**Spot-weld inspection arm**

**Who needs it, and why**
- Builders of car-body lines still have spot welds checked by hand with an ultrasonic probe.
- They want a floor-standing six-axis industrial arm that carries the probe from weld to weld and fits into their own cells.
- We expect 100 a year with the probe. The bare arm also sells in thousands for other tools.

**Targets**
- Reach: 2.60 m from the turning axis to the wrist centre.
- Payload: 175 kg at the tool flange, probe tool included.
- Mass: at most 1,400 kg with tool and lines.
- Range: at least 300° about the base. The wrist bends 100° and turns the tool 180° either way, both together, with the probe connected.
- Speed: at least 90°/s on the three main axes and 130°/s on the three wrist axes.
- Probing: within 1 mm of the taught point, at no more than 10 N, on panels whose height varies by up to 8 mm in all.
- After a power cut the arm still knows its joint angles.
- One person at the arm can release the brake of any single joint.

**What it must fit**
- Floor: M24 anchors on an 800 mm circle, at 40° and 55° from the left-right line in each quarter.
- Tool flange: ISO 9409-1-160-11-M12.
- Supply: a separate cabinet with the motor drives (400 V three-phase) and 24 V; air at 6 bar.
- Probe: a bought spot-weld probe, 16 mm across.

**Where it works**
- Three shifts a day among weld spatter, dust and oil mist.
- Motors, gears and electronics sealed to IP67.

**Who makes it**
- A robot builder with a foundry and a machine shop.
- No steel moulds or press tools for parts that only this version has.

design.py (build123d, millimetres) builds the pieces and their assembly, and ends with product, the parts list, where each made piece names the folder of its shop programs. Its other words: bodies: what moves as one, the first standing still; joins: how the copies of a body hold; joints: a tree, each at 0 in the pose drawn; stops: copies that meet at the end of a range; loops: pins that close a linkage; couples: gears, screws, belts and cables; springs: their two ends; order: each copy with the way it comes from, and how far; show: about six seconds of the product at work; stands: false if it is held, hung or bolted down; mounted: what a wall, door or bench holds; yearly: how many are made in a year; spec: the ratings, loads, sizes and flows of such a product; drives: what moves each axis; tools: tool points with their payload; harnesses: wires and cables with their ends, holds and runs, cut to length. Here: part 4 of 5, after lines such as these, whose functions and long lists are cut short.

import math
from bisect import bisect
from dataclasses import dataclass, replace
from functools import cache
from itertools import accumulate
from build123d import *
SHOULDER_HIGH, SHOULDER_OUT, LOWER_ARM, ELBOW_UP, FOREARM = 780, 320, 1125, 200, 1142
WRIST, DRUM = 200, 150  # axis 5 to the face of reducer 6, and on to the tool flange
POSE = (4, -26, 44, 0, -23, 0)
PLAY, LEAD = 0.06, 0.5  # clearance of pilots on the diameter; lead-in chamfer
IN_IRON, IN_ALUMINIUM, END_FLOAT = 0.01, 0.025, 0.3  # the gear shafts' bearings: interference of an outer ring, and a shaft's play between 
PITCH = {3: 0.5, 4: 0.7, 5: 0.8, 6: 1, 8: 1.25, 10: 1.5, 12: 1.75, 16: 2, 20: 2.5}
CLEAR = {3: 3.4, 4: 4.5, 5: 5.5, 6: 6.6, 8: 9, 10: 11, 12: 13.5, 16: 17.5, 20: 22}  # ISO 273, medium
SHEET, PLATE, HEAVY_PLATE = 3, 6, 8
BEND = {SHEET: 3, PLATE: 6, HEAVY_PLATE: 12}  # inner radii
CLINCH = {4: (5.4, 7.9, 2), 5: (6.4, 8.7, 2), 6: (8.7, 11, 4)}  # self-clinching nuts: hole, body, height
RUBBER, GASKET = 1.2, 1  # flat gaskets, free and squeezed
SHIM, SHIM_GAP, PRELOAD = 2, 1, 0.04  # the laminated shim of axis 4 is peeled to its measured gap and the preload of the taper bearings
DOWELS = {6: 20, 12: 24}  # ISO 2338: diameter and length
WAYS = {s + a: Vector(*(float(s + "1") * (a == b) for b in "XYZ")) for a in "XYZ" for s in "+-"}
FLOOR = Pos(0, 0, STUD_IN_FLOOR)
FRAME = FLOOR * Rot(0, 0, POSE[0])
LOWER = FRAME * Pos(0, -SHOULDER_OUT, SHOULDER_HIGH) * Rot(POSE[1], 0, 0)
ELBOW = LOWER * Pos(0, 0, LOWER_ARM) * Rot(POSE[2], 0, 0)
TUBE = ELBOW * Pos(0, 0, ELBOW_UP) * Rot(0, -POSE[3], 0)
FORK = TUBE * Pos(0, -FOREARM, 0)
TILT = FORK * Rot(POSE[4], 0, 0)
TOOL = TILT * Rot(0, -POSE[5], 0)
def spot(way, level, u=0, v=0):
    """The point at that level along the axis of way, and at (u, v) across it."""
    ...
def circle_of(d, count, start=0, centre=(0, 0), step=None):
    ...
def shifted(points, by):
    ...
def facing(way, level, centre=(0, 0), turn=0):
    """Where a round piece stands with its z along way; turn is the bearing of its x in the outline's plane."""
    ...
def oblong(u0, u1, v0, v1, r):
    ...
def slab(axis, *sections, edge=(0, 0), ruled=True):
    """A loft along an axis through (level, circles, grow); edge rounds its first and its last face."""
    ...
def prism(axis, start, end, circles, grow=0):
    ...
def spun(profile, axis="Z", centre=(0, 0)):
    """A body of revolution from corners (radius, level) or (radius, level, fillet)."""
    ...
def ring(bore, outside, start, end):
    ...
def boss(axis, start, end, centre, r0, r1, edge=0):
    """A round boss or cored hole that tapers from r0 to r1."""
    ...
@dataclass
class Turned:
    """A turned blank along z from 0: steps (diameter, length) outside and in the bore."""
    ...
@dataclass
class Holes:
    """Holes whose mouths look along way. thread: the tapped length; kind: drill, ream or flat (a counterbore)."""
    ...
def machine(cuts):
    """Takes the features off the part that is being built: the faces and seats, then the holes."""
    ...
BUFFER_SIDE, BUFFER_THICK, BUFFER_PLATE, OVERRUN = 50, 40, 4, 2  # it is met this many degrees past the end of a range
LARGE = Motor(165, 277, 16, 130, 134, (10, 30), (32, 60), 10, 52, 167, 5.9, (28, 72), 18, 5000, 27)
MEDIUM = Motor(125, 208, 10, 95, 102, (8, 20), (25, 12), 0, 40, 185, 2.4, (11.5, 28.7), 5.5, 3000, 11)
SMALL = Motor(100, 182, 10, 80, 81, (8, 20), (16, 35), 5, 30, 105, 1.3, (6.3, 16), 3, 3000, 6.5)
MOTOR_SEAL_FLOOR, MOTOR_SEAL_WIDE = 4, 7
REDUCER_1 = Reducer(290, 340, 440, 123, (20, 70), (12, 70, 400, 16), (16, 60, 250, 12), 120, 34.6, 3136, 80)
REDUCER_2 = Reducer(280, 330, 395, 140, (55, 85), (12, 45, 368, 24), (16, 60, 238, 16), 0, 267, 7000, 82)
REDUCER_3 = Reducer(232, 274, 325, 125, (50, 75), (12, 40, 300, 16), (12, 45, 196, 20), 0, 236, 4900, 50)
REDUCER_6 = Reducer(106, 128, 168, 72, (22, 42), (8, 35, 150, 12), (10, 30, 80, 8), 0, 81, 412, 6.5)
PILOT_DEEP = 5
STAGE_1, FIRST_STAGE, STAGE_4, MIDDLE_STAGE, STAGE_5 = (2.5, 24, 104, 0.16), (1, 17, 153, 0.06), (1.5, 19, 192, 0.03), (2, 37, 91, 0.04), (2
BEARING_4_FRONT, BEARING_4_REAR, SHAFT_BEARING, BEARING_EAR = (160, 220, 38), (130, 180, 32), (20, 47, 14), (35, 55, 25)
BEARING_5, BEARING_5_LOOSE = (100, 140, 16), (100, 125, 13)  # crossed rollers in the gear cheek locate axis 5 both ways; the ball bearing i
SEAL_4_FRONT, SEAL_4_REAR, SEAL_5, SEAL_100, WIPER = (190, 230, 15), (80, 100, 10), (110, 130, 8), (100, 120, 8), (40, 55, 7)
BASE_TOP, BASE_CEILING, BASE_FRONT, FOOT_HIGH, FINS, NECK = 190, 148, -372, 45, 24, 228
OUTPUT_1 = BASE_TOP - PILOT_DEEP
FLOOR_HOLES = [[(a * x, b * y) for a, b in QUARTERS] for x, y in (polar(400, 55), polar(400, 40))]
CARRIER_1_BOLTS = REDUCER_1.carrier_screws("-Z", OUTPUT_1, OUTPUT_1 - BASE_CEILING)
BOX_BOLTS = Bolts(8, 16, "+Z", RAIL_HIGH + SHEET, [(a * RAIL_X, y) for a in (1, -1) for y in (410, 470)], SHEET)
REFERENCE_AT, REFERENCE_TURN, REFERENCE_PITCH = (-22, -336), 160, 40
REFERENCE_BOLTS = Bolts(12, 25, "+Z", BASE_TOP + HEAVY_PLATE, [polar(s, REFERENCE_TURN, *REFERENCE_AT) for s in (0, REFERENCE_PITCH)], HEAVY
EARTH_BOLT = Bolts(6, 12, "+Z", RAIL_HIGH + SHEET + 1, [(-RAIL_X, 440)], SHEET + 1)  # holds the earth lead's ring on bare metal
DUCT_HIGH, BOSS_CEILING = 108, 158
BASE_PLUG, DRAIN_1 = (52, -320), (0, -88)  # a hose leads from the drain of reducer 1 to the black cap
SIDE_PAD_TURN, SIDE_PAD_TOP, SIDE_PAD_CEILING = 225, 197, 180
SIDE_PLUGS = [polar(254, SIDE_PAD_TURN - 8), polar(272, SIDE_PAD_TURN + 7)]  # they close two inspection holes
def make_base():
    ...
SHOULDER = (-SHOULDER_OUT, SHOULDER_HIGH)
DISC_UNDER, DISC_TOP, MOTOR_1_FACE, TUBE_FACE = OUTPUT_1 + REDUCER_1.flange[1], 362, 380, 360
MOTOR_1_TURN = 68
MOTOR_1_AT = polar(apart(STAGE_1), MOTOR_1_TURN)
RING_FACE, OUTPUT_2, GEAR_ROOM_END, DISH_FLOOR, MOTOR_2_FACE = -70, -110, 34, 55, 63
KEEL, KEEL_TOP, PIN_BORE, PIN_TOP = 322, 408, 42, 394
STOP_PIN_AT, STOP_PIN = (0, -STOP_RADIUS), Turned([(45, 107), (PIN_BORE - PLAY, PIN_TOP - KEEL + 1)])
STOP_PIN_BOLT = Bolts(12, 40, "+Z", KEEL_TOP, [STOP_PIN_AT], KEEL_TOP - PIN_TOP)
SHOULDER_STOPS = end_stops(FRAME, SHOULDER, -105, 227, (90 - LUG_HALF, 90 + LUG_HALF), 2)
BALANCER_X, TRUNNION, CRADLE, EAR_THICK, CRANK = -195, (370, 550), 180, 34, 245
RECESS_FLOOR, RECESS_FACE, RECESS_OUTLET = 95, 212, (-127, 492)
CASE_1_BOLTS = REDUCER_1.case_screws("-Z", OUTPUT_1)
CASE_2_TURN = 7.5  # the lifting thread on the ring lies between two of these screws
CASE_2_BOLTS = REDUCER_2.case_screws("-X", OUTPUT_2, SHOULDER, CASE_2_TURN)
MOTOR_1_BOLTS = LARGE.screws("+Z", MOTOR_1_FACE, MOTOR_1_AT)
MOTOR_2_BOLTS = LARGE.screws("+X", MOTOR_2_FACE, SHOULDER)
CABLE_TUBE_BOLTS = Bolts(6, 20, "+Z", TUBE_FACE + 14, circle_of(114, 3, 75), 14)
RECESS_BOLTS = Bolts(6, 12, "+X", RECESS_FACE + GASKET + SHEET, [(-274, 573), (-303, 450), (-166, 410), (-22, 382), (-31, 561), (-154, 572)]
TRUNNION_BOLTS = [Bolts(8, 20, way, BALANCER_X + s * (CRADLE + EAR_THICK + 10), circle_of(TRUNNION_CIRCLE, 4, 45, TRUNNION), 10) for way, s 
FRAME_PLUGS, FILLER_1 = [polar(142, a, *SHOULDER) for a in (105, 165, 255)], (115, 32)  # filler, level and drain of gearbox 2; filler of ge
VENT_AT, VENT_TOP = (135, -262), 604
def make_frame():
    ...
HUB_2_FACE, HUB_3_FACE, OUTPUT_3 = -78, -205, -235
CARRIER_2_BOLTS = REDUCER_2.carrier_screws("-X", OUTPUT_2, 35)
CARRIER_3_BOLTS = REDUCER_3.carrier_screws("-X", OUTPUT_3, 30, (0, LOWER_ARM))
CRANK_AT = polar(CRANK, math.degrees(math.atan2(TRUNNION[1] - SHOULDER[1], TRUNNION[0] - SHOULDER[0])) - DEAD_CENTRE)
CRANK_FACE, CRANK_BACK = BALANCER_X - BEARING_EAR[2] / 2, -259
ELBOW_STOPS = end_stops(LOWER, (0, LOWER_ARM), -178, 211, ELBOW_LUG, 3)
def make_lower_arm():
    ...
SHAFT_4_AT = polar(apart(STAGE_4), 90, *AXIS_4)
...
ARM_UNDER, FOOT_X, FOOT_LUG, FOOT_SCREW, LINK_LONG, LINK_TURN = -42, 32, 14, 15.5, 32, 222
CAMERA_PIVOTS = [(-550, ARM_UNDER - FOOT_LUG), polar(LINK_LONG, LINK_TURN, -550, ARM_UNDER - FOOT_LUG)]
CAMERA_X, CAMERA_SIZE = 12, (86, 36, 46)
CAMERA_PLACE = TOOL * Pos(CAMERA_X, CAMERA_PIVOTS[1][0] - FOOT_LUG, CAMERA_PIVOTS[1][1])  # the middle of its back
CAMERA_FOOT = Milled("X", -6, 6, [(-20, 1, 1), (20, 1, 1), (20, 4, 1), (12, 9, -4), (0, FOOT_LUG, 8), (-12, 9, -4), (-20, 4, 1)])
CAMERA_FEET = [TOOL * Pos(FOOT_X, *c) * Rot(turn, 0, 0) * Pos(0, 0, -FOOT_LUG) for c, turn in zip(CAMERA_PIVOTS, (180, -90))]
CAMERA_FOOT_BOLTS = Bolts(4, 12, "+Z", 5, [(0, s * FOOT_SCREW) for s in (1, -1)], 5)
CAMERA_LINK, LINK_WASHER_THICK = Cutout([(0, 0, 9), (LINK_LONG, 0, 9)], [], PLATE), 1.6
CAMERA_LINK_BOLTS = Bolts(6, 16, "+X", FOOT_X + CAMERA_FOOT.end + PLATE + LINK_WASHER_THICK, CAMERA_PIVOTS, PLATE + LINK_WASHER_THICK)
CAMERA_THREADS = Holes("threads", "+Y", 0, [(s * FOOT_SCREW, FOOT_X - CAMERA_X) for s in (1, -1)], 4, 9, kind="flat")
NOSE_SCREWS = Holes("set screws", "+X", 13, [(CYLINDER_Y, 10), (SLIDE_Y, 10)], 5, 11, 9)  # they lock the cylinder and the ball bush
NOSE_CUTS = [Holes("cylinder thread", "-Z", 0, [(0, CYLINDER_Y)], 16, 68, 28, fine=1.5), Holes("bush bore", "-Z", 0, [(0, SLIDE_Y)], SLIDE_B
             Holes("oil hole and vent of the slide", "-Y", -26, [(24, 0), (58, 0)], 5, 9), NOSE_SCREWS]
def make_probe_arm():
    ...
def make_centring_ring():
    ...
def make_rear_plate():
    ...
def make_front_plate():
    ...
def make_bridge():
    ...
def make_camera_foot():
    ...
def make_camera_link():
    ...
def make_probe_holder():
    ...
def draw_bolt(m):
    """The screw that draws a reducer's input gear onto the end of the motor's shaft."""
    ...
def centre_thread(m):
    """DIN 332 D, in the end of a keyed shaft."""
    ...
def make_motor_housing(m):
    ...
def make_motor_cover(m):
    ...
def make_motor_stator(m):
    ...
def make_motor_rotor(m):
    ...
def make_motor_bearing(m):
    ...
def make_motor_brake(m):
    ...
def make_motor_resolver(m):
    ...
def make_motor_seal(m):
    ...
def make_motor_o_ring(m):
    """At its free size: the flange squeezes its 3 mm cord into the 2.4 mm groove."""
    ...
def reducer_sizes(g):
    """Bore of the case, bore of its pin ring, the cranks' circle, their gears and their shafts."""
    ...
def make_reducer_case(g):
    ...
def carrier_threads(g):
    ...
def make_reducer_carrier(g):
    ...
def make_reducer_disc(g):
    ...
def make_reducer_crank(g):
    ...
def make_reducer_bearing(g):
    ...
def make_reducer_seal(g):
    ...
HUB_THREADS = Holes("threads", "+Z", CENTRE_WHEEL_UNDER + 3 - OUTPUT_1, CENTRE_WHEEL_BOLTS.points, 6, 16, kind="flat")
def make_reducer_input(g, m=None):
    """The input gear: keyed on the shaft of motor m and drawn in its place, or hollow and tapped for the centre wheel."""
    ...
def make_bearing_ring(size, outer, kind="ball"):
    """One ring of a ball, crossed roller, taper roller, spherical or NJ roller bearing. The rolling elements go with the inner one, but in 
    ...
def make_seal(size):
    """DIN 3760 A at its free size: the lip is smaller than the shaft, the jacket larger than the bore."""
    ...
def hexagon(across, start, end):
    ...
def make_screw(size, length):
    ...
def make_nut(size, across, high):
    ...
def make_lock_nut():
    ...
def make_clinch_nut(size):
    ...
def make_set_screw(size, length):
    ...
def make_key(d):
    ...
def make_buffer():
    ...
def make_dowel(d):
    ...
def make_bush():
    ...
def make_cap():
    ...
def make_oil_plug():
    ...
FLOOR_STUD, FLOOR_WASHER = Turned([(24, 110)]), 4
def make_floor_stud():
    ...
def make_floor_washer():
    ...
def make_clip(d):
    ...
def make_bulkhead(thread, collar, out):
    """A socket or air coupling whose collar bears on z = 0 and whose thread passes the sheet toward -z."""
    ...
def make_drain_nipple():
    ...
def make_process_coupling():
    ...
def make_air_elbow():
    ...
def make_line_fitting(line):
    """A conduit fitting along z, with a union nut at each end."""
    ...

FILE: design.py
@cache
def make_line_holder():
    with BuildPart() as p:
        add(prism("X", -9, 9, [(-18, 2, 2), (18, 2, 2), *((LINE_APART[line], LINE_HIGH, 17) for line in LINE_FITTINGS)]))
        add([boss("X", -9, 9, (LINE_APART[line], LINE_HIGH), bore / 2, bore / 2) for line, (bore, *_) in LINE_FITTINGS.items()], mode=Mode.SUBTRACT)
        machine(LINE_HOLDER_BOLT.clear("screw hole", 3))
    return p.part


def make_power_socket():
    wide, high = POWER_WINDOW
    with BuildPart() as p:
        add([prism("Z", 0, 5, oblong(-22, 22, -57, 57, 4)), prism("Z", -16, 28, oblong(0.5 - high / 2, high / 2 - 0.5, 0.5 - wide / 2, wide / 2 - 0.5, 4))])
        add(prism("Z", 12, 28, oblong(4 - high / 2, high / 2 - 4, 4 - wide / 2, wide / 2 - 4, 2)), mode=Mode.SUBTRACT)
        with Locations(shifted(POWER_BOLTS.points, (-SOCKET_HIGH, 0))):
            Hole(CLEAR[4] / 2)
    return p.part


@cache
def make_board_post():
    return hexagon(5.5, 0, POST) + ring(0, 3, -6, 0) - ring(0, 3, 3, POST)

def make_battery():
    with BuildPart() as p:
        add([prism("Z", 0, 2, oblong(-42, 42, -8, 8, 4)), slab("Z", (0, oblong(-29, 29, -15, 15, 3)), (30, oblong(-29, 29, -15, 15, 3)), edge=(0, 2))])
        with Locations(BATTERY_HOLES):
            Hole(CLEAR[4] / 2)
    return p.part


GROMMET = Turned([(36, 13), (44, 4)], [(23, 17)])
PULSER = (oblong(-52, 52, 8, CAGE_HIGH, 8), 72, 124)
PULSER_THREADS = Holes("threads", "+Y", CAGE_HIGH, PULSER_BOLTS.points, 6, 14, kind="flat")


def make_pulser():
    with BuildPart() as p:
        add(slab("Z", (PULSER[1], PULSER[0]), (PULSER[2], PULSER[0]), edge=(3, 3)))
        machine([PULSER_THREADS])
    return p.part


CAMERA_FACE, CAMERA_BEZEL = oblong(-CAMERA_SIZE[2] / 2, CAMERA_SIZE[2] / 2, -CAMERA_SIZE[0] / 2, CAMERA_SIZE[0] / 2, 18), 5


def make_camera():
    front = -CAMERA_SIZE[1]
    with BuildPart() as p:
        add(slab("Y", (front, CAMERA_FACE), (0, CAMERA_FACE), edge=(3, 1)))
        add(slab("Z", (10, oblong(-36, 6, front + 5, -3, 6)), (32, oblong(-34, 4, front + 7, -5, 5)), edge=(0, 4)))  # its aiming light
        add(prism("Y", front, front + 3, CAMERA_FACE, -CAMERA_BEZEL), mode=Mode.SUBTRACT)
        machine([CAMERA_THREADS])
    return p.part


def make_camera_window():
    return prism("Y", 0.5 - CAMERA_SIZE[1], 3 - CAMERA_SIZE[1], CAMERA_FACE, -CAMERA_BEZEL)


def make_cylinder_body():
    with BuildPart() as p:
        add([hexagon(19, -26, 0), ring(0, 16, 0, 25)])
        add([ring(0, 10, -12, STROKE - 6), hexagon(8.06, -26, -12)], mode=Mode.SUBTRACT)
    return p.part


def make_cylinder_rod():
    with BuildPart() as p:
        add([ring(0, 9.94, -12, -6), hexagon(8, HOLDER_TOP, -12), ring(0, 12, HOLDER_TOP, HOLDER_TOP + 4)])
        add(ring(0, 5, HOLDER_TOP, HOLDER_TOP + 11), mode=Mode.SUBTRACT)
    return p.part


def make_probe():
    r = PROBE_D / 2
    return spun([(0, PROBE_TIP), (r - 2, PROBE_TIP, 3), (r - 1, PROBE_TIP + 5), (r - 0.2, PROBE_TIP + 5), (r - 0.2, PROBE_TIP + 14), (r - 1, PROBE_TIP + 15), (r - PLAY / 2, PROBE_TIP + 16), (r - PLAY / 2, -50), (r + 1.5, -50), (r + 1.5, PROBE_TOP, 1), (0, PROBE_TOP)])


# ---------------------------------------------------------------- where the drives stand
def mating(stage, wheel, toward):
    """The bearing of a tooth of a stage's pinion, which lies on the bearing toward from a wheel with a tooth on the bearing wheel."""
    return (toward + 180 + (180 + (toward - wheel) * stage[2]) / stage[1]) % 360


MOTORS = {1: FRAME * facing("+Z", MOTOR_1_FACE, MOTOR_1_AT, -90), 2: FRAME * facing("+X", MOTOR_2_FACE, SHOULDER), 3: ELBOW * facing("+X", MOTOR_3_FACE, turn=-90),
          4: ELBOW * facing("-Y", MOTOR_4_FACE, MOTOR_4_AT, 180), 5: FORK * facing("+X", MOTOR_5_FACE, MOTOR_5_AT), 6: TILT * facing("+Y", MOTOR_6_FACE, turn=90)}
SWING_TURN, ROLL_TURN, BEND_TURN = mating(STAGE_1, 0, MOTOR_1_TURN), mating(STAGE_4, 90 - POSE[3], 90), mating(STAGE_5, POSE[4], 0)
MIDDLE_TURN = mating(MIDDLE_STAGE, BEND_TURN, 0)
ROTORS = {**MOTORS, 1: FRAME * facing("+Z", MOTOR_1_FACE, MOTOR_1_AT, SWING_TURN)}
MOTOR_AXES = {LARGE: (1, 2, 3), MEDIUM: (4, 5), SMALL: (6,)}
CASES = {1: FRAME * facing("+Z", OUTPUT_1), 2: FRAME * facing("+X", OUTPUT_2, SHOULDER, CASE_2_TURN), 3: ELBOW * facing("+X", OUTPUT_3, turn=-90), 6: TILT * facing("+Y", -WRIST, turn=90)}
CARRIERS = {1: FLOOR * facing("+Z", OUTPUT_1), 2: LOWER * facing("+X", OUTPUT_2), 3: LOWER * facing("+X", OUTPUT_3, (0, LOWER_ARM)), 6: TOOL * facing("+Y", -WRIST, turn=90 - DRUM_TURN)}
REDUCERS = {1: REDUCER_1, 2: REDUCER_2, 3: REDUCER_3, 6: REDUCER_6}
CENTRE_WHEEL_PLACE, SWING_PLACE = FRAME * facing("+Z", CENTRE_WHEEL_UNDER), FRAME * facing("+Z", CENTRE_WHEEL_UNDER, MOTOR_1_AT, SWING_TURN)
SHAFT_FLOOR = SHAFT_BEARING[2] - BEARING_5_FACE
ROLL_PLACE = ELBOW * facing("-Y", COVER_CEILING + SHAFT_BEARING[2], SHAFT_4_AT, ROLL_TURN)
BEND_PLACE, MIDDLE_PLACE = FORK * facing("-X", SHAFT_FLOOR, SHAFT_5_AT, BEND_TURN), FORK * facing("-X", SHAFT_FLOOR, MIDDLE_AT, MIDDLE_TURN)
SHAFT_BEARINGS = [ELBOW * facing("-Y", CASE_FLOOR, SHAFT_4_AT), ELBOW * facing("+Y", COVER_CEILING, SHAFT_4_AT),
                  *(FORK * facing(way, x, c, 90) for c, ceiling in ((SHAFT_5_AT, HUB_CEILING), (MIDDLE_AT, GEAR_CEILING)) for way, x in (("+X", -BEARING_5_FACE), ("-X", ceiling)))]
WRIST_BEARING, LOOSE_BEARING = FORK * facing("-X", -BEARING_5_SHOULDER), FORK * facing("-X", TILT_SIDE + TRUNNION_JOURNAL[1])
KEYS = [ROLL_PLACE * Pos(0, 0, ROLL_KEY), MIDDLE_PLACE * Pos(0, 0, MIDDLE_KEY)]
STOPS = dict(enumerate(SHOULDER_STOPS + ELBOW_STOPS, 1))
WRIST_BUFFER_PLACES = [FORK * facing("-X", GAP, c) for c in WRIST_BUFFERS]
SMALL_DOWELS = [*(ELBOW * facing("+Y", CASE_FACE, c) for c in ELBOW_DOWELS), *(FORK * facing("+X", GEAR_FACE, c) for c in GEAR_DOWELS),
                *(ADAPTER * Rot(0, 0, turn) * facing("+Y", CAGE_HIGH, c) for turn in (0, 180) for c in BRIDGE_DOWELS), TOOL * facing("+Y", ARM_ROOT, ARM_DOWEL)]
LARGE_DOWELS = [TUBE * facing("+Y", TUBE_FRONT, ROOT_DOWEL), ADAPTER * Pos(*TOOL_PIN)]
EAR_PLACE = BALANCER * Pos(0, -SPAN, 0)
SOCKETS = [*(BOX * facing("+Y", BOX_BACK - SHEET, (SOCKET_HIGH, x)) for x in SOCKETS_X), DRESS * facing("-Z", 0, DRESS_COUPLING)]
AIR_COUPLINGS = [BOX * facing("+Y", BOX_BACK - SHEET, (SOCKET_HIGH, AIR_X)), DRESS * facing("+Y", DRESS_LIP[0][1] + BEND[PLATE] + PLATE, (-LINE_HIGH, DRESS_HOLDER[0] + LINE_APART["air"]))]
FITTING_PLACES = {line: ELBOW * facing("+X", 0, (LINE_Y, z)) for line, (_, z, *_) in LINE_FITTINGS.items()}
OIL_PLUGS = [FORK * facing("-Y", CROTCH_FACE, CROTCH_BOSS), *(FRAME * facing("+X", DISH_FLOOR, c) for c in FRAME_PLUGS), ELBOW * facing("+X", ELBOW_PLUG_FACE, ELBOW_PLUG),
             *(FORK * facing("-X", GEAR_CEILING - 16, c) for c in WRIST_PLUGS), *(ELBOW * facing("+X", BARREL_END - 1, c) for c in BARREL_PLUGS),
             FRAME * facing("+Z", DISC_TOP - 1, FILLER_1), ELBOW * facing("+Y", CASE_BACK - 1, DRAIN_4), *(FLOOR * facing("+Z", SIDE_PAD_TOP, c) for c in SIDE_PLUGS)]

# Every set of screws: the body it moves with, the link it is drawn in, and its sizes. All are of class 12.9, and those under M10 are set with threadlocker.
# In the aluminium castings they are tightened to less: M5 to 6, M6 to 10, M8 to 24 and M10 to 60 N m.
FASTENINGS = {
    "carrier 1": ("base", FLOOR, CARRIER_1_BOLTS), "box": ("base", FLOOR, BOX_BOLTS), "hood": ("base", BOX, HOOD_BOLTS), "power socket": ("base", BOX, POWER_BOLTS), "reference": ("base", FLOOR, REFERENCE_BOLTS),
    "earth": ("base", FLOOR, EARTH_BOLT), "centre wheel": ("centre gear", CENTRE_WHEEL_PLACE, CENTRE_WHEEL_BOLTS), **{f"input {k}": (f"rotor {k}", MOTORS[k], draw_bolt(m)) for k, m in ((2, LARGE), (3, LARGE), (6, SMALL))},
    "case 1": ("frame", FRAME, CASE_1_BOLTS), "case 2": ("frame", FRAME, CASE_2_BOLTS), "motor 1": ("frame", FRAME, MOTOR_1_BOLTS), "motor 2": ("frame", FRAME, MOTOR_2_BOLTS),
    "cable tube": ("frame", FRAME, CABLE_TUBE_BOLTS), "board cover": ("frame", FRAME, RECESS_BOLTS), "measuring board": ("frame", FRAME, MEASURING_BOLTS),
    "brake board": ("frame", FRAME, BRAKE_BOLTS), "panel": ("frame", FRAME, PANEL_BOLTS), "battery": ("frame", FRAME, BATTERY_BOLTS),
    "left trunnion": ("frame", FRAME, TRUNNION_BOLTS[0]), "right trunnion": ("frame", FRAME, TRUNNION_BOLTS[1]),
    "balancer cover": ("balancer", BALANCER, POT_BOLTS), "link": ("lower arm", LOWER, LINK_BOLT), "carrier 2": ("lower arm", LOWER, CARRIER_2_BOLTS), "carrier 3": ("lower arm", LOWER, CARRIER_3_BOLTS),
    "case 3": ("elbow", ELBOW, CASE_3_BOLTS), "motor 3": ("elbow", ELBOW, MOTOR_3_BOLTS), "motor 4": ("elbow", ELBOW, MOTOR_4_BOLTS), "elbow cover": ("elbow", ELBOW, ELBOW_COVER_BOLTS),
    "guide tube": ("elbow", ELBOW, GUIDE_TUBE_BOLTS), "dress plate": ("elbow", ELBOW, DRESS_PLATE_BOLTS), "line block": ("elbow", ELBOW, LINE_BLOCK_BOLTS), "line cap": ("elbow", ELBOW, LINE_CAP_BOLT),
    **{f"{k} holder": ("elbow", place, LINE_HOLDER_BOLT) for k, place in LINE_HOLDERS.items()},
    "roll wheel": ("forearm", TUBE, WHEEL_4_BOLTS), "wrist": ("forearm", TUBE, ROOT_BOLTS), "motor 5": ("forearm", FORK, MOTOR_5_BOLTS), "gear cover": ("forearm", FORK, GEAR_COVER_BOLTS), "cable cover": ("forearm", FORK, CABLE_COVER_BOLTS),
    **{f"{k} clamp": ("forearm", c.link, c.screws) for k, c in HOSE_CLAMPS.items()},
    "bend wheel": ("tilt", TILT, WHEEL_5_BOLTS), "wrist trunnion": ("tilt", TILT, WRIST_TRUNNION_BOLTS), "case 6": ("tilt", TILT, replace(CASE_6_BOLTS, points=CASE_6_BOLTS.points[1:-2])), "motor 6": ("tilt", TILT, MOTOR_6_BOLTS),
    "drum": ("tool", DRUM_PLACE, DRUM_BOLTS), "guide foot": ("tilt", HOSE_GUIDE_PLACE, GUIDE_FOOT_BOLTS), "hose guide": ("tilt", HOSE_GUIDE_PLACE, GUIDE_BOLTS), "tool": ("tool", ADAPTER, TOOL_BOLTS), "top bridge": ("tool", ADAPTER, BRIDGE_BOLTS),
    "bottom bridge": ("tool", ADAPTER * Rot(0, 0, 180), BRIDGE_BOLTS), "pulser": ("tool", ADAPTER, PULSER_BOLTS), "probe arm": ("tool", TOOL, PROBE_ARM_BOLTS),
    **{f"camera foot {n}": ("tool", place, CAMERA_FOOT_BOLTS) for n, place in enumerate(CAMERA_FEET, 1)}, "camera link": ("tool", TOOL, CAMERA_LINK_BOLTS),
    "probe holder": ("probe", PROBE_HEAD, HOLDER_BOLT), "stop pin": ("frame", FRAME, STOP_PIN_BOLT), "retainer": ("forearm", FORK, RETAINER_BOLTS), "tilt cover": ("tilt", TILT, TILT_COVER_BOLTS),
    **{f"buffer {n}": ("frame" if stop.link is FRAME else "lower arm", stop.link * stop.place, stop.screw) for n, stop in STOPS.items()},
    **{f"{k} bracket": (body, BRACKETS[k].link, BRACKETS[k].screws) for k, body in zip(BRACKETS, ("frame", "lower arm", "elbow", "base", "frame", "elbow"))},
    **{f"{k} clip": (body, CLIPS[k].link, CLIPS[k].screw) for body, keys in (("base", ["box"]), ("frame", ["neck", "nape", "frame"]), ("lower arm", ["hub", "arm"]),
                                                                          ("elbow", ["elbow", "tool guide"]), ("forearm", ["tube", "cheek"]), ("tilt", ["loop"]), ("tool", ["drum"])) for k in keys},
}
CLINCHED = {"hood": "Box tray-1", "power socket": "Box tray-1", "box bracket": "Box tray-1", "panel": "Board cover-1"}  # screws that hold in a nut pressed into that sheet


def clinch_nuts(size):
    return [link * facing("-" + b.way[1], b.level - b.grip - SHEET, c) * make_clinch_nut(size) for _, link, b in map(FASTENINGS.get, CLINCHED) if b.size == size for c in b.points]


def screws(size, length):
    return [link * facing(b.way, b.level, c) * make_screw(size, length) for _, link, b in FASTENINGS.values() if (b.size, b.length) == (size, length) for c in b.points]


def motor_parts(m, make, places=MOTORS):
    return [places[k] * make(m) for k in MOTOR_AXES[m]]


def motor_bearings(m):
    return [MOTORS[k] * Pos(0, 0, z) * make_motor_bearing(m) for k in MOTOR_AXES[m] for z in (6, 0.6 * m.length)]


def motor_seals(m):
    """Their lips look toward the gears."""
    return [MOTORS[k] * facing("-Z", MOTOR_SEAL_FLOOR) * make_motor_seal(m) for k in MOTOR_AXES[m]]


def main_bearings(k):
    return [CASES[k] * Pos(0, 0, f * REDUCERS[k].length) * make_reducer_bearing(REDUCERS[k]) for f in (0.2, 0.62)]


def discs(k):
    return [CARRIERS[k] * Pos(0, 0, f * REDUCERS[k].length) * Rot(turn, 0, 0) * make_reducer_disc(REDUCERS[k]) for f, turn in ((0.412, 0), (0.548, 180))]


def cranks(k):
    return [CARRIERS[k] * Pos(*c, 0.29 * REDUCERS[k].length) * make_reducer_crank(REDUCERS[k]) for c in circle_of(reducer_sizes(REDUCERS[k])[2], 3)]


if __name__ == "__main__":
    assembly = Compound(children=[
        FLOOR * make_base(),  # Base-1
        *[Pos(*c) * make_floor_stud() for c in FLOOR_HOLES[0]],  # Floor stud
        *[FLOOR * Pos(*c, FOOT_HIGH) * make_floor_washer() for c in FLOOR_HOLES[0]],  # Floor washer
        *[FLOOR * Pos(*c, FOOT_HIGH + FLOOR_WASHER) * make_nut(24, 36, 21.5) for c in FLOOR_HOLES[0]],  # Floor nut
        FLOOR * facing("+Z", BASE_TOP, REFERENCE_AT, REFERENCE_TURN) * make_reference_bracket(),  # Reference bracket-1
        FLOOR * facing("-Z", BOSS_CEILING, BASE_PLUG) * make_drain_nipple(),  # Drain nipple-1
        FLOOR * facing("+Z", BASE_TOP, BASE_PLUG) * make_cap(),  # Drain cap-1
        BOX * make_box_tray(),  # Box tray-1
        BOX * Pos(0, 0, BOX_HIGH) * make_box_hood(),  # Box hood-1
        BOX * facing("+Y", BOX_BACK - SHEET, (SOCKET_HIGH, 0)) * make_power_socket(),  # Power socket-1
        *[place * make_bulkhead(25, 32, 24) for place in SOCKETS[:2]],  # Signal socket
        SOCKETS[2] * make_process_coupling(),  # Process coupling-1
        *[place * Pos(0, 0, -wall - 5) * make_nut(25, 30, 5) for place, wall in zip(SOCKETS, (SHEET, SHEET, PLATE))],  # Socket nut
        AIR_COUPLINGS[0] * make_bulkhead(14, 20, 16),  # Air coupling-1
        AIR_COUPLINGS[1] * make_air_elbow(),  # Air elbow-1
        *[place * Pos(0, 0, -wall - 4) * make_nut(14, 17, 4) for place, wall in zip(AIR_COUPLINGS, (SHEET, PLATE))],  # Coupling nut
        *clinch_nuts(4),  # Clinch nut M4
        *clinch_nuts(5),  # Clinch nut M5
        *clinch_nuts(6),  # Clinch nut M6
        FRAME * make_frame(),  # Frame-1
        FRAME * Pos(*STOP_PIN_AT, PIN_TOP - STOP_PIN.length) * make_stop_pin(),  # Stop pin-1
        *[stop.seat * make_buffer() for stop in STOPS.values()],  # Buffer
        FRAME * facing("+Z", VENT_TOP, VENT_AT) * make_cap(),  # Vent cap-1
        CENTRE_WHEEL_PLACE * make_centre_wheel(),  # Centre wheel-1
        SWING_PLACE * make_swing_pinion(),  # Swing pinion-1
        SWING_PLACE * facing("+Y", LARGE.shaft[0] / 2 + 10, *PINION_1_SCREW.points) * make_set_screw(6, 10),  # Set screw M6-1
        FRAME * Pos(0, 0, CABLE_TUBE_BOLTS.level - CABLE_TUBE.length) * make_cable_tube(),  # Cable tube-1
        FRAME * facing("+X", RECESS_FLOOR + POST, MEASURING_AT) * make_measuring_board(),  # Measuring board-1
        *[FRAME * facing("+X", RECESS_FLOOR, c) * make_board_post() for c in MEASURING_BOLTS.points],  # Board post
        FRAME * facing("+X", RECESS_FLOOR, BATTERY_AT) * make_battery(),  # Battery-1
        FRAME * facing("+X", RECESS_FLOOR - GROMMET.outer[0][1], RECESS_OUTLET) * finished(GROMMET),  # Grommet-1
        FRAME * facing("+X", BRAKE_BOLTS.level, PANEL_AT) * make_brake_board(),  # Brake board-1
        *[FRAME * facing("-X", COVER_OUTSIDE, c) * ring(3, 4.2, 0, STANDOFF) for c in BRAKE_BOLTS.points],  # Standoff
        FRAME * facing("+X", RECESS_FACE) * make_board_gasket(),  # Board gasket-1
        FRAME * facing("+X", RECESS_FACE + GASKET) * make_board_cover(),  # Board cover-1
        FRAME * facing("+X", COVER_OUTSIDE, PANEL_AT) * make_panel_membrane(),  # Panel membrane-1
        FRAME * facing("+X", COVER_OUTSIDE + GASKET, PANEL_AT) * make_button_panel(),  # Button panel-1
        FRAME * facing("+X", COVER_OUTSIDE, SIGN_AT) * prism("Z", 0, 1, SIGN),  # Release sign-1
        LOWER * make_lower_arm(),  # Lower arm-1
        BALANCER * make_balancer_housing(),  # Balancer housing-1
        BALANCER * make_balancer_cover(),  # Balancer cover-1
        *[place * make_bush() for place in BUSHES],  # Bush
        ROD_GUIDE_PLACE * make_rod_guide(),  # Rod guide-1
        ROD_GUIDE_PLACE * facing("-Z", WIPER[2]) * make_seal(WIPER),  # Rod wiper-1
        BALANCER * facing("+Y", spring_seat("outer")) * make_outer_spring(),  # Outer spring-1
        BALANCER * facing("+Y", spring_seat("middle")) * make_middle_spring(),  # Middle spring-1
        BALANCER * facing("+Y", spring_seat("inner")) * make_inner_spring(),  # Inner spring-1
        BALANCER * facing("+Y", ROD_START) * make_balancer_rod(),  # Balancer rod-1
        BALANCER * facing("+Y", PISTON_START) * make_piston(),  # Piston-1
        BALANCER * facing("+Y", PISTON_START + PISTON.length) * make_lock_nut(),  # Piston nut-1
        EAR_PLACE * make_link_ear(),  # Link ear-1
        EAR_PLACE * facing("+Y", EAR_LONG) * make_nut(ROD_THREAD, *JAM_NUT),  # Jam nut-1
        EAR_PLACE * facing("+X", -BEARING_EAR[2] / 2) * make_bearing_ring(BEARING_EAR, True, "sphere"),  # Ear bearing outer-1
        EAR_PLACE * facing("+X", -BEARING_EAR[2] / 2) * make_bearing_ring(BEARING_EAR, False, "sphere"),  # Ear bearing inner-1
        LOWER * facing("+X", LINK_BOLT.level, CRANK_AT) * make_link_pin(),  # Link pin-1
        LOWER * facing("+X", CRANK_FACE + BEARING_EAR[2], CRANK_AT) * finished(LINK_WASHER),  # Link washer-1
        LOWER * facing("+X", LINK_BOLT.level + LINK_BOLT.grip, CRANK_AT) * make_lock_nut(),  # Link nut-1
        *[FRAME * facing(way, b.level, TRUNNION) * make_trunnion_pin() for way, b in zip(("-X", "+X"), TRUNNION_BOLTS)],  # Trunnion pin
        ELBOW * make_elbow_housing(),  # Elbow housing-1
        ELBOW * make_elbow_cover(),  # Elbow cover-1
        GUIDE_PLACE * make_guide_tube(),  # Guide tube-1
        DRESS * make_dress_plate(),  # Dress plate-1
        ELBOW * make_line_block(),  # Line block-1
        ELBOW * make_line_cap(),  # Line cap-1
        FITTING_PLACES["process"] * make_line_fitting("process"),  # Cable fitting-1
        FITTING_PLACES["air"] * make_line_fitting("air"),  # Air fitting-1
        *[place * make_line_holder() for place in LINE_HOLDERS.values()],  # Line holder

        TUBE * make_tube_shaft(),  # Tube shaft-1
        TUBE * facing("-Y", FRONT_SEAT) * make_bearing_ring(BEARING_4_FRONT, True, "taper"),  # Front bearing outer-1
        TUBE * facing("-Y", FRONT_SEAT) * make_bearing_ring(BEARING_4_FRONT, False, "taper"),  # Front bearing inner-1
        TUBE * facing("+Y", REAR_SEAT) * make_bearing_ring(BEARING_4_REAR, True, "taper"),  # Rear bearing outer-1
        TUBE * facing("+Y", REAR_SEAT) * make_bearing_ring(BEARING_4_REAR, False, "taper"),  # Rear bearing inner-1
        TUBE * facing("+Y", NOSE) * make_seal(SEAL_4_FRONT),  # Seal 190-1
        TUBE * facing("-Y", COVER_CEILING + 4 + SEAL_4_REAR[2]) * make_seal(SEAL_4_REAR),  # Seal 80-1
        *[place * make_seal(SEAL_100) for place in (FLOOR * Pos(0, 0, OUTPUT_1 + 2), FORK * facing("+X", GAP))],  # Seal 100
        FORK * facing("-X", -GAP) * make_seal(SEAL_5),  # Seal 110-1
        TUBE * facing("+Y", TUBE_REAR - PILOT_DEEP - PRELOAD) * ring(BEARING_4_REAR[0] + 0.3, 144, 0, SHIM_GAP + PRELOAD),  # Roll shim-1
        TUBE * facing("+Y", TUBE_REAR - PILOT_DEEP + SHIM_GAP, turn=90) * make_roll_wheel(),  # Roll wheel-1
        ROLL_PLACE * make_roll_pinion(),  # Roll pinion-1
        *[place * make_key(WHEEL_SEAT) for place in KEYS],  # Key
        BEND_PLACE * Pos(0, 0, BEND_KEY) * make_key(SECOND_SEAT),  # Large key-1
        ELBOW * facing("+Y", CASE_FLOOR + 2, SHAFT_4_AT, ROLL_TURN) * make_first_wheel(),  # First wheel-1
        ELBOW * facing("-Y", MOTOR_4_FACE + PINION_REACH, MOTOR_4_AT, mating(FIRST_STAGE, ROLL_TURN, MOTOR_4_TURN)) * make_motor_pinion(),  # Motor pinion-1
        FORK * make_wrist_fork(),  # Wrist fork-1
        FORK * facing("+Y", BULKHEAD_FLOOR) * make_wrist_bulkhead(),  # Wrist bulkhead-1
        FORK * facing("-Y", BULKHEAD_FLOOR + BULKHEAD.length) * finished(GLAND),  # Cable gland-1
        *[FORK * facing("+Y", TOOLING_PLUGS.level, c) * make_set_screw(8, 16) for c in TOOLING_PLUGS.points],  # Set screw M8
        FORK * make_gear_cover(),  # Gear cover-1
        FORK * facing("+X", CHEEK) * make_wrist_gasket(),  # Wrist gasket-1
        FORK * make_cable_cover(),  # Cable cover-1
        FORK * facing("+X", MOTOR_5_FACE - PINION_REACH, MOTOR_5_AT, mating(FIRST_STAGE, MIDDLE_TURN, 0)) * make_motor_pinion(),  # Motor pinion-2
        FORK * facing("-X", -BEARING_5_FACE - 2, MIDDLE_AT, MIDDLE_TURN) * make_first_wheel(),  # First wheel-2
        MIDDLE_PLACE * make_middle_shaft(),  # Middle shaft-1
        FORK * facing("+X", HUB_CEILING + 2, SHAFT_5_AT, BEND_TURN) * make_second_wheel(),  # Second wheel-1
        BEND_PLACE * make_bend_pinion(),  # Bend pinion-1
        TILT * facing("-X", PILOT_DEEP - 1 - TILT_SIDE) * make_bend_wheel(),  # Bend wheel-1
        *[place * finished(WRIST_BUFFER) for place in WRIST_BUFFER_PLACES],  # Wrist buffer
        *[place * facing("-Z", WRIST_BUFFER.length + WRIST_BUFFER_PIN.outer[0][1]) * make_wrist_buffer_pin() for place in WRIST_BUFFER_PLACES],  # Wrist buffer pin
        *[place * Pos(0, 0, END_FLOAT * (k % 2)) * make_bearing_ring(SHAFT_BEARING, True, "roller") for k, place in enumerate(SHAFT_BEARINGS)],  # Shaft bearing outer
        *[place * make_bearing_ring(SHAFT_BEARING, False, "roller") for place in SHAFT_BEARINGS],  # Shaft bearing inner
        WRIST_BEARING * make_bearing_ring(BEARING_5, True, "crossed"),  # Wrist bearing outer-1
        WRIST_BEARING * make_bearing_ring(BEARING_5, False, "crossed"),  # Wrist bearing inner-1
        WRIST_BEARING * Pos(0, 0, BEARING_5[2]) * make_bearing_retainer(),  # Bearing retainer-1
        LOOSE_BEARING * make_bearing_ring(BEARING_5_LOOSE, True),  # Trunnion bearing outer-1
        LOOSE_BEARING * make_bearing_ring(BEARING_5_LOOSE, False),  # Trunnion bearing inner-1
        *[place * Pos(0, 0, -DOWELS[6] / 2) * make_dowel(6) for place in SMALL_DOWELS],  # Dowel
        *[place * Pos(0, 0, -DOWELS[12] / 2) * make_dowel(12) for place in LARGE_DOWELS],  # Large dowel
        TILT * make_tilt_housing(),  # Tilt housing-1
        TILT * facing("+X", TILT_SIDE + 1 - PILOT_DEEP) * make_wrist_trunnion(),  # Wrist trunnion-1
        TILT * facing("-X", -TILT_SIDE) * make_seal_sleeve(),  # Seal sleeve-1
        TILT * facing("+Y", TILT_BACK) * make_tilt_gasket(),  # Tilt gasket-1
        TILT * make_tilt_cover(),  # Tilt cover-1
        DRUM_PLACE * make_flange_drum(),  # Flange drum-1
        HOSE_GUIDE_PLACE * make_hose_guide(),  # Hose guide-1
        HOSE_GUIDE_PLACE * Pos(0, 0, GUIDE_FOOT) * make_guide_bracket(),  # Guide bracket-1
        HOSE_GUIDE_PLACE * facing("+Z", HOSE_GUIDE.end - 5, *HOSE_SCREWS[0].points) * make_set_screw(6, 10),  # Set screw M6-2
        HOSE_GUIDE_PLACE * facing("-Z", HOSE_GUIDE.start + 5, *HOSE_SCREWS[1].points) * make_set_screw(6, 10),  # Set screw M6-3
        *[c.place * make_hose_saddle() for c in HOSE_CLAMPS.values()],  # Hose saddle
        *[c.place * make_hose_cap() for c in HOSE_CLAMPS.values()],  # Hose cap
        *[HOSE_CLAMPS["tube"].place * facing("+Y", -HOSE_BUSH.length / 2, turn=turn) * make_hose_bush() for turn in (180, 0)],  # Hose bush
        *[HOSE_CLAMPS["wrist"].place * facing("+Y", -HOSE_SLEEVE.length / 2, turn=turn) * make_hose_sleeve() for turn in (180, 0)],  # Hose sleeve
        HOSE_CLAMPS["tube"].place * Pos(0, 0, CLAMP_BORE / 2 - SHELL_SUNK + 10) * make_set_screw(6, 10),  # Set screw M6-4
        HOSE_CLAMPS["wrist"].place * Pos(0, 0, CLAMP_BORE / 2 - SHELL_SUNK + 10) * make_set_screw(6, 10),  # Set screw M6-5
        HOSE_CLAMPS["wrist"].place * Pos(0, 0, -HOSE_HIGH - GASKET) * make_clamp_pad(),  # Clamp pad-1
        *[place * make_wear_ring() for place in WEAR_RINGS],  # Wear ring
        ADAPTER * Pos(0, 0, -6) * make_centring_ring(),  # Centring ring-1
        ADAPTER * make_rear_plate(),  # Rear plate-1
        ADAPTER * make_front_plate(),  # Front plate-1
        *[ADAPTER * Rot(0, 0, turn) * make_bridge() for turn in (0, 180)],  # Bridge
        ADAPTER * make_pulser(),  # Pulser-1
        TOOL * make_probe_arm(),  # Probe arm-1
        CAMERA_PLACE * make_camera(),  # Camera-1
        CAMERA_PLACE * make_camera_window(),  # Camera window-1
        *[place * make_camera_foot() for place in CAMERA_FEET],  # Camera foot
        TOOL * facing("+X", FOOT_X + CAMERA_FOOT.end, CAMERA_PIVOTS[0], LINK_TURN) * make_camera_link(),  # Camera link-1
        *[TOOL * facing("-X", CAMERA_LINK_BOLTS.level, c) * ring(6.4, 12, 0, LINK_WASHER_THICK) for c in CAMERA_PIVOTS],  # Washer M6
        PROBE_HEAD * Pos(0, CYLINDER_Y, 0) * make_cylinder_body(),  # Cylinder body-1
        PROBE_HEAD * Pos(0, CYLINDER_Y, 0) * make_cylinder_rod(),  # Cylinder rod-1
        PROBE_HEAD * Pos(0, SLIDE_Y, 0) * ring(SLIDE_BUSH[0] + 0.02, SLIDE_BUSH[1] - 0.04, 0, SLIDE_BUSH[2]),  # Ball bush-1
        PROBE_HEAD * Pos(0, SLIDE_Y, HOLDER_TOP - SLIDE_SUNK) * finished(Turned([(SLIDE_BUSH[0] - 0.02, SLIDE_PIN)])),  # Slide pin-1
        PROBE_HEAD * make_probe_holder(),  # Probe holder-1
        PROBE_HEAD * Pos(0, PROBE_Y, 0) * make_probe(),  # Probe-1
        PROBE_HEAD * facing("-Y", PROBE_Y - (PROBE_D - PLAY) / 2 - 6, SET_SCREW_AT) * make_set_screw(5, 6),  # Set screw M5-1
        PROBE_HEAD * facing("+X", NOSE_CUTS[0].d / 2 + 6, NOSE_SCREWS.points[0]) * make_set_screw(5, 6),  # Set screw M5-2
        PROBE_HEAD * facing("+X", SLIDE_BUSH[1] / 2 + 6, NOSE_SCREWS.points[1]) * make_set_screw(5, 6),  # Set screw M5-3
        *[place * make_oil_plug() for place in OIL_PLUGS],  # Oil plug
        *[b.place * make_tall_bracket() for b in BRACKETS.values() if b.high == TALL],  # Tall bracket
        *[b.place * make_short_bracket() for b in BRACKETS.values() if b.high == SHORT],  # Short bracket
        *[c.place * make_clip(c.d) for c in CLIPS.values() if c.d == 12],  # Clip 12
        *[c.place * make_clip(c.d) for c in CLIPS.values() if c.d == 17],  # Clip 17
        *[c.place * make_clip(c.d) for c in CLIPS.values() if c.d == 25],  # Clip 25
        *[c.place * make_clip(c.d) for c in CLIPS.values() if c.d == 29],  # Clip 29
        *[c.place * make_clip(c.d) for c in CLIPS.values() if c.d == 33],  # Clip 33
        *motor_parts(LARGE, make_motor_housing),  # Large motor housing
        *motor_parts(LARGE, make_motor_cover),  # Large motor cover
        *motor_parts(LARGE, make_motor_stator),  # Large motor stator
        *motor_parts(LARGE, make_motor_brake),  # Large motor brake
        *motor_parts(LARGE, make_motor_resolver),  # Large motor resolver
        *motor_parts(LARGE, make_motor_rotor, ROTORS),  # Large motor rotor
        *motor_bearings(LARGE),  # Large motor bearing
        *motor_seals(LARGE),  # Large motor seal
        *motor_parts(LARGE, make_motor_o_ring),  # Large motor O-ring
        *motor_parts(MEDIUM, make_motor_housing),  # Medium motor housing
        *motor_parts(MEDIUM, make_motor_cover),  # Medium motor cover
        *motor_parts(MEDIUM, make_motor_stator),  # Medium motor stator
        *motor_parts(MEDIUM, make_motor_brake),  # Medium motor brake
        *motor_parts(MEDIUM, make_motor_resolver),  # Medium motor resolver
        *motor_parts(MEDIUM, make_motor_rotor, ROTORS),  # Medium motor rotor
        *motor_bearings(MEDIUM),  # Medium motor bearing
        *motor_seals(MEDIUM),  # Medium motor seal
        *motor_parts(MEDIUM, make_motor_o_ring),  # Medium motor O-ring
        *motor_parts(SMALL, make_motor_housing),  # Small motor housing
        *motor_parts(SMALL, make_motor_cover),  # Small motor cover
        *motor_parts(SMALL, make_motor_stator),  # Small motor stator
        *motor_parts(SMALL, make_motor_brake),  # Small motor brake
        *motor_parts(SMALL, make_motor_resolver),  # Small motor resolver
        *motor_parts(SMALL, make_motor_rotor, ROTORS),  # Small motor rotor
        *motor_bearings(SMALL),  # Small motor bearing
        *motor_seals(SMALL),  # Small motor seal
        *motor_parts(SMALL, make_motor_o_ring),  # Small motor O-ring
        CASES[1] * make_reducer_case(REDUCER_1),  # Reducer 1 case-1
        CASES[1] * Pos(0, 0, 7) * make_reducer_seal(REDUCER_1),  # Reducer 1 seal-1
        *main_bearings(1),  # Reducer 1 bearing
        CARRIERS[1] * make_reducer_carrier(REDUCER_1),  # Reducer 1 carrier-1
        *discs(1),  # Reducer 1 disc
        *cranks(1),  # Reducer 1 crank
        CASES[2] * make_reducer_case(REDUCER_2),  # Reducer 2 case-1
        CASES[2] * Pos(0, 0, 7) * make_reducer_seal(REDUCER_2),  # Reducer 2 seal-1
        *main_bearings(2),  # Reducer 2 bearing
        CARRIERS[2] * make_reducer_carrier(REDUCER_2),  # Reducer 2 carrier-1
        *discs(2),  # Reducer 2 disc
        *cranks(2),  # Reducer 2 crank
        CASES[3] * make_reducer_case(REDUCER_3),  # Reducer 3 case-1
        CASES[3] * Pos(0, 0, 7) * make_reducer_seal(REDUCER_3),  # Reducer 3 seal-1
        *main_bearings(3),  # Reducer 3 bearing
        CARRIERS[3] * make_reducer_carrier(REDUCER_3),  # Reducer 3 carrier-1
        *discs(3),  # Reducer 3 disc
        *cranks(3),  # Reducer 3 crank
        CASES[6] * make_reducer_case(REDUCER_6),  # Reducer 6 case-1
        CASES[6] * Pos(0, 0, 7) * make_reducer_seal(REDUCER_6),  # Reducer 6 seal-1
        *main_bearings(6),  # Reducer 6 bearing
        CARRIERS[6] * make_reducer_carrier(REDUCER_6),  # Reducer 6 carrier-1
        *discs(6),  # Reducer 6 disc
        *cranks(6),  # Reducer 6 crank
        CENTRE_WHEEL_PLACE * Pos(0, 0, OUTPUT_1 - CENTRE_WHEEL_UNDER) * make_reducer_input(REDUCER_1),  # Reducer 1 input-1
        MOTORS[2] * make_reducer_input(REDUCER_2, LARGE),  # Reducer 2 input-1
        MOTORS[3] * make_reducer_input(REDUCER_3, LARGE),  # Reducer 3 input-1
        MOTORS[6] * make_reducer_input(REDUCER_6, SMALL),  # Reducer 6 input-1
        *screws(3, 6),  # Screw M3x6
        *screws(4, 8),  # Screw M4x8
        *screws(4, 10),  # Screw M4x10
        *screws(4, 12),  # Screw M4x12
        *screws(5, 10),  # Screw M5x10
        *screws(5, 16),  # Screw M5x16
        *screws(5, 30),  # Screw M5x30
        *screws(6, 10),  # Screw M6x10
        *screws(6, 12),  # Screw M6x12
        *screws(6, 16),  # Screw M6x16
        *screws(6, 20),  # Screw M6x20
        *screws(6, 25),  # Screw M6x25
        *screws(6, 30),  # Screw M6x30
        *screws(6, 50),  # Screw M6x50
        *screws(8, 16),  # Screw M8x16
        *screws(8, 20),  # Screw M8x20
        *screws(8, 25),  # Screw M8x25
        *screws(8, 35),  # Screw M8x35
        *screws(8, 40),  # Screw M8x40
        *screws(8, 45),  # Screw M8x45
        *screws(8, 60),  # Screw M8x60
        *screws(8, 100),  # Screw M8x100
        *screws(10, 30),  # Screw M10x30
        *screws(10, 45),  # Screw M10x45
        *screws(10, 60),  # Screw M10x60
        *screws(12, 25),  # Screw M12x25
        *screws(12, 40),  # Screw M12x40
        *screws(12, 45),  # Screw M12x45
        *screws(12, 70),  # Screw M12x70
        *screws(16, 60),  # Screw M16x60
        *screws(20, 120),  # Screw M20x120
    ])


# ---------------------------------------------------------------- the parts list
WHITE, ZINC, STEEL = "#efeaee paint", "zinc steel", "ground steel"
MADE = {
    ("ductile iron", WHITE): ["Base", "Frame", "Lower arm", "Elbow housing", "Tube shaft", "Tilt housing", "Balancer housing", "Balancer cover"],
    ("aluminium A356", WHITE): ["Elbow cover", "Wrist fork", "Gear cover", "Cable cover", "Tilt cover", "Probe arm"],
    ("case-hardening steel 16MnCr5", STEEL): ["Centre wheel", "Swing pinion", "Motor pinion", "First wheel", "Second wheel", "Roll pinion", "Bend pinion", "Middle shaft", "Roll wheel", "Bend wheel", "Seal sleeve"],
    ("alloy steel 42CrMo4", "blackened steel"): ["Link pin", "Wrist buffer pin", "Trunnion pin", "Link ear", "Wrist trunnion"],
    ("alloy steel 42CrMo4", "chrome"): ["Balancer rod"], ("alloy steel 42CrMo4", WHITE): ["Stop pin"],
    ("steel C45", "blackened steel"): ["Piston", "Rod guide", "Cable tube", "Bearing retainer"], ("steel C45", "#b5481f paint"): ["Flange drum"],
    ("spring steel", "black paint"): ["Outer spring", "Middle spring", "Inner spring"],
    ("mild steel S235", ZINC): ["Box hood", "Tall bracket", "Short bracket", "Reference bracket", "Dress plate"],
    ("mild steel S235", WHITE): ["Box tray", "Board cover", "Guide bracket"], ("mild steel S235", "blackened steel"): ["Camera link"],
    ("rubber NBR", "black rubber"): ["Board gasket", "Wrist gasket", "Tilt gasket", "Clamp pad", "Panel membrane"],
    ("aluminium 6061-T6", WHITE): ["Hose saddle", "Hose cap", "Hose guide", "Rear plate", "Front plate", "Bridge"],
    ("aluminium 6061-T6", "aluminium"): ["Hose sleeve", "Centring ring", "Guide tube", "Wrist bulkhead", "Line block", "Line cap"], ("aluminium 6061-T6", "black paint"): ["Probe holder", "Camera foot"],
    ("acetal (POM)", "black plastic"): ["Hose bush"], ("PA12", "black plastic"): ["Button panel"],
    ("FR4", "green plastic"): ["Measuring board", "Brake board"],
}
MOTOR_NAMES = {LARGE: "Large motor", MEDIUM: "Medium motor", SMALL: "Small motor"}
MOTOR_SHARES = {"housing": (0.2, WHITE), "cover": (0.03, WHITE), "stator": (0.38, "copper"), "rotor": (0.22, STEEL), "bearing": (0.015, STEEL), "brake": (0.12, "blackened steel"), "resolver": (0.02, "copper")}
REDUCER_SHARES = {"case": 0.33, "carrier": 0.39, "disc": 0.09, "crank": 0.01, "bearing": 0.028, "seal": 0.003, "input": 0.011}


def thread(male, d, pitch, start, end):
    return {"male": male, "d": d, "pitch": pitch, "from": list(start), "to": list(end)}


def along_z(male, d, pitch, start, end):
    return [thread(male, d, pitch, (0, 0, start), (0, 0, end))]


def threads_of(h):
    return [thread(False, h.d, h.pitch, spot(h.way, h.level, *c), spot(h.way, h.level, *c) - WAYS[h.way] * h.depth) for c in h.points]


def bought(name, grams, finish=STEEL, material="steel", **more):
    return {"bought": name, "grams": round(grams), "finish": finish, "material": material, **more}


pieces = {name: {"folder": name.lower().replace(" ", "_"), "material": material, "finish": finish} for (material, finish), names in MADE.items() for name in names}
pieces["Balancer rod"]["threads"] = along_z(True, ROD_THREAD, ROD_PITCH, 0, ROD.outer[0][1]) + along_z(True, 20, PITCH[20], ROD.length, ROD.length - ROD.outer[-1][1])
pieces["Link ear"]["threads"] = [thread(False, ROD_THREAD, ROD_PITCH, (0, EAR_LONG, 0), (0, EAR_LONG - LINK_EAR_CUTS[-1].thread, 0))]
for m, name in MOTOR_NAMES.items():
    unit = f"AC servo motor {m.kilowatts} kW 400 V, {m.torque[0]} N m at {m.amps} A, up to {m.rpm} rpm, {m.side} mm flange, with resolver, 24 V holding brake and FKM shaft seal"
    pieces |= {f"{name} {part}": bought(unit, share * m.kilograms * 1000, finish) for part, (share, finish) in MOTOR_SHARES.items()}
    pieces[f"{name} rotor"] |= {"threads": threads_of(centre_thread(m))} if m.key else {}
    pieces[f"{name} seal"] = bought(unit, 10, "black rubber", "rubber FKM")
    pieces[f"{name} O-ring"] = bought(f"O-ring {m.pilot + 6} x 3, NBR", 3, "black rubber", "rubber NBR")
for k, g in REDUCERS.items():
    unit = f"cycloidal reducer {g.ratio}:1, {g.rated} N m, {g.rim} mm flange, with main bearings" + " and drain port" * (g is REDUCER_1)
    pieces |= {f"Reducer {k} {part}": bought(unit, share * g.kilograms * 1000, WHITE if part == "case" else STEEL) for part, share in REDUCER_SHARES.items()}
    pieces[f"Reducer {k} carrier"]["threads"] = threads_of(carrier_threads(g))
    pieces[f"Reducer {k} seal"] |= {"finish": "black rubber", "material": "rubber FKM"}
pieces["Reducer 1 input"]["threads"] = threads_of(HUB_THREADS)
for name, unit, grams in (("Front bearing", "taper roller bearing 32932, 160 x 220 x 38", 4200), ("Rear bearing", "taper roller bearing 32926, 130 x 180 x 32", 2400), ("Shaft bearing", "cylindrical roller bearing NJ204 E C3, 20 x 47 x 14", 112),
                          ("Wrist bearing", "crossed roller bearing RB10016, 100 x 140 x 16, preloaded, C 31.7 kN, C0 48.6 kN", 830), ("Trunnion bearing", "deep groove ball bearing 61820-2RS C3, 100 x 125 x 13, sealed and greased for life", 310),
                          ("Ear bearing", "spherical plain bearing GE35-UK-2RS, 35 x 55 x 25, hard chrome on PTFE fabric, sealed, maintenance-free", 230)):
    inner = 0.25 if name == "Shaft bearing" else 0.5  # its rollers stay in the outer ring
    pieces |= {f"{name} {part}": bought(unit, grams * share, material="bearing steel") for part, share in (("outer", 1 - inner), ("inner", inner))}
pieces |= {f"Seal {s[0]}": bought("rotary shaft seal {} x {} x {}, FKM".format(*s), s[0] / 2, "black rubber", "rubber FKM") for s in (SEAL_4_FRONT, SEAL_4_REAR, SEAL_5, SEAL_100)}
pieces |= {f"Clip {c.d}": bought(f"cushioned harness clamp {c.d} x 15 for M6", c.d, ZINC) for c in CLIPS.values()}
pieces |= {f"Screw M{b.size}x{b.length}": {"bought": f"ISO4762 M{b.size}x{b.length}"} for *_, b in FASTENINGS.values()}
pieces |= {f"Clinch nut M{size}": {"bought": f"CLINCH M{size}"} for size in CLINCH}
CYLINDER, CAMERA = "screw-in air cylinder M16x1.5, bore 10, stroke 10, hexagon rod", "weld-finding camera with light, 24 V 5 W"
pieces |= {
    "Floor stud": {"bought": "STUD M24x110"}, "Floor washer": {"bought": "ISO7089 M24"}, "Floor nut": {"bought": "ISO4032 M24"},
    "Power socket": bought("heavy-duty bulkhead connector 16B, 500 V, 12 contacts of 40 A and 12 of 16 A, with potted back shell, IP67", 280, "grey paint", "aluminium"),
    "Signal socket": bought("M23 panel socket, 12 contacts", 70, "nickel", "brass", threads=along_z(True, 25, 1.5, 0, -16)),
    "Process coupling": bought("M23 bulkhead coupling, 12 contacts", 110, "#1546c8 paint", "brass", threads=along_z(True, 25, 1.5, 0, -16)),
    "Socket nut": bought("lock nut M25x1.5", 12, "nickel", "brass", threads=along_z(False, 25, 1.5, 0, 5)),
    "Air coupling": bought("push-in bulkhead coupling M14x1 for 6 mm hose", 25, "#1546c8 paint", "brass", threads=along_z(True, 14, 1, 0, -16)),
    "Air elbow": bought("push-in bulkhead elbow M14x1 for 6 mm hose", 60, "#1546c8 paint", "brass", threads=along_z(True, 14, 1, 0, -16)),
    "Cable fitting": bought("divisible coupler for corrugated conduit 16", 230, "nickel", "brass"), "Air fitting": bought("divisible reducing coupler for corrugated conduit 18 and 10", 35, "#1546c8 plastic", "PA6"),
    "Line holder": bought("twin holder for corrugated conduit 18 and 16, for one M6 screw", 25, "black plastic", "PA6"),  # the halves of these three are drawn as one
    "Drain nipple": bought("push-in nipple M20x1.5 for 10 mm hose, with sealant on its thread", 45, "nickel", "brass", threads=along_z(True, 20, 1.5, 0, -16)),
    "Coupling nut": bought("lock nut M14x1", 4, "nickel", "brass", threads=along_z(False, 14, 1, 0, 4)),
    "Buffer": bought(f"polyurethane stop buffer {BUFFER_SIDE} x {BUFFER_SIDE} x {BUFFER_THICK}, 95 Shore A, on a steel plate, counterbored for M8", 175, "white plastic", "TPU"),
    "Wrist buffer": bought("polyurethane buffer sleeve 21 x 30 x 11", 5, "white plastic", "TPU"),
    "Drain cap": bought("screw cap M20x1.5 with captive seal", 36, "black plastic", "PA6", threads=along_z(True, 20, 1.5, 0, -14)),
    "Vent cap": bought("membrane vent M20x1.5 with captive seal, IP67", 30, "black plastic", "PA6", threads=along_z(True, 20, 1.5, 0, -14)),
    **{name: bought("parallel key DIN6885 A {} x {} x {}".format(*KEY[d]), grams) for name, d, grams in (("Key", WHEEL_SEAT, 4), ("Large key", SECOND_SEAT, 19))},
    "Roll shim": bought(f"laminated shim ring 130 x 144, peeled from {SHIM} mm in leaves of 0.025", 24),
    "Ball bush": bought("linear ball bush {} x {} x {}, long".format(*SLIDE_BUSH), 16), "Slide pin": bought(f"hardened linear shaft {SLIDE_BUSH[0]} x {SLIDE_PIN}", 20),
    "Board post": bought("hexagon standoff M3 x 10, male and female", 2, "brass", "brass", threads=along_z(True, 3, 0.5, 0, -6) + along_z(False, 3, 0.5, POST, 3)),
    "Battery": bought("backup battery pack 3.6 V, primary cell with fuse and lead", 70, "black plastic", "ABS"),
    "Release sign": bought("self-adhesive metal sign 100 x 60 x 1: sling or prop the arm before you release a brake; without power, plug the battery pack into signal socket 1", 16, "#f2c200 paint", "aluminium"),
    "Wear ring": bought("two-part clip-on wear ring for corrugated conduit 48", 70, "black plastic", "PA6"),  # its halves are drawn as one
    "Grommet": bought("split sealing grommet 36 for fourteen cables, IP67", 16, "black rubber", "rubber NBR"),  # its fourteen holes are drawn as one
    "Cable gland": bought("split sealing grommet 36 for six cables, IP67", 18, "black rubber", "rubber NBR"),  # its six holes are drawn as one
    "Bush": {"bought": "flanged_bush_composite {}x{}x{}".format(*BUSH)}, "Rod wiper": bought("rod wiper {} x {} x {}, NBR in a steel case".format(*WIPER), 14, "black rubber", "rubber NBR"),
    "Jam nut": {"bought": f"ISO4035 M{ROD_THREAD}x{ROD_PITCH}"}, "Link nut": {"bought": "ISO7040 M20"}, "Link washer": bought("thick washer DIN7349 21 x 44 x 8", 73, ZINC),
    "Oil plug": bought("screw plug DIN908 M20x1.5 with captive seal", 42, ZINC, threads=along_z(True, 20, 1.5, 0, -14)),
    "Pulser": bought("ultrasonic pulser-receiver 24 V 8 W with Ethernet and air pressure valve", 750, "#1546c8 paint", "aluminium", threads=threads_of(PULSER_THREADS)),
    "Camera": bought(CAMERA, 372, "#6f5fd0 paint", "aluminium", threads=threads_of(CAMERA_THREADS)), "Camera window": bought(CAMERA, 8, "#d2bdf7 plastic", "PC"), "Washer M6": {"bought": "ISO7089 M6"},
    "Cylinder body": bought(CYLINDER, 80, "brass", "brass", threads=along_z(True, 16, 1.5, 0, 25)),
    "Cylinder rod": bought(CYLINDER, 16, threads=along_z(False, 5, PITCH[5], HOLDER_TOP, HOLDER_TOP + 11)),
    "Probe": bought("ultrasonic spot-weld probe 20 MHz, 16 mm, with dry delay line", 110, "stainless steel", "stainless steel"),
    "Standoff": {"bought": f"STANDOFF M3x{STANDOFF}"}, "Piston nut": {"bought": "ISO7040 M20"}, "Dowel": {"bought": f"ISO2338 6x{DOWELS[6]}"}, "Large dowel": {"bought": f"ISO2338 12x{DOWELS[12]}"},
    "Set screw M5": {"bought": "ISO4026 M5x6"}, "Set screw M6": {"bought": "ISO4026 M6x10"}, "Set screw M8": {"bought": "ISO4026 M8x16"},
}


# ---------------------------------------------------------------- names of copies
def copies(name, *numbers):
    return [f"{name}-{n}" for n in numbers]


def first(*names):
    return [f"{name}-1" for name in names]


def rings(name, n=1):
    return [f"{name} outer-{n}", f"{name} inner-{n}"]

def motor(k, *parts):
    m = next(m for m, axes in MOTOR_AXES.items() if k in axes)
    n = MOTOR_AXES[m].index(k) + 1
    return [c for part in parts for c in copies(f"{MOTOR_NAMES[m]} {part}", *((2 * n - 1, 2 * n) if part == "bearing" else (n,)))]


def reducer(k, *parts):
    return [c for part in parts for c in copies(f"Reducer {k} {part}", *range(1, 1 + {"disc": 2, "bearing": 2, "crank": 3}.get(part, 1)))]


def numbered(names):
    """Numbers the copies of each name in turn: {key: [name, ...]} to {key: [copy, ...]}."""
    seen, out = {}, {}
    for key, listed in names.items():
        for name in listed:
            seen[name] = seen.get(name, 0) + 1
            out.setdefault(key, []).append(f"{name}-{seen[name]}")
    return out


SCREWS = numbered({key: [f"Screw M{b.size}x{b.length}"] * len(b.points) for key, (*_, b) in FASTENINGS.items()})
CLIP = {key: names[0] for key, names in numbered({key: [f"Clip {c.d}"] for key, c in CLIPS.items()}).items()}
BRACKET_OF = {key: names[0] for key, names in numbered({key: [{TALL: "Tall bracket", SHORT: "Short bracket"}[b.high]] for key, b in BRACKETS.items()}).items()}
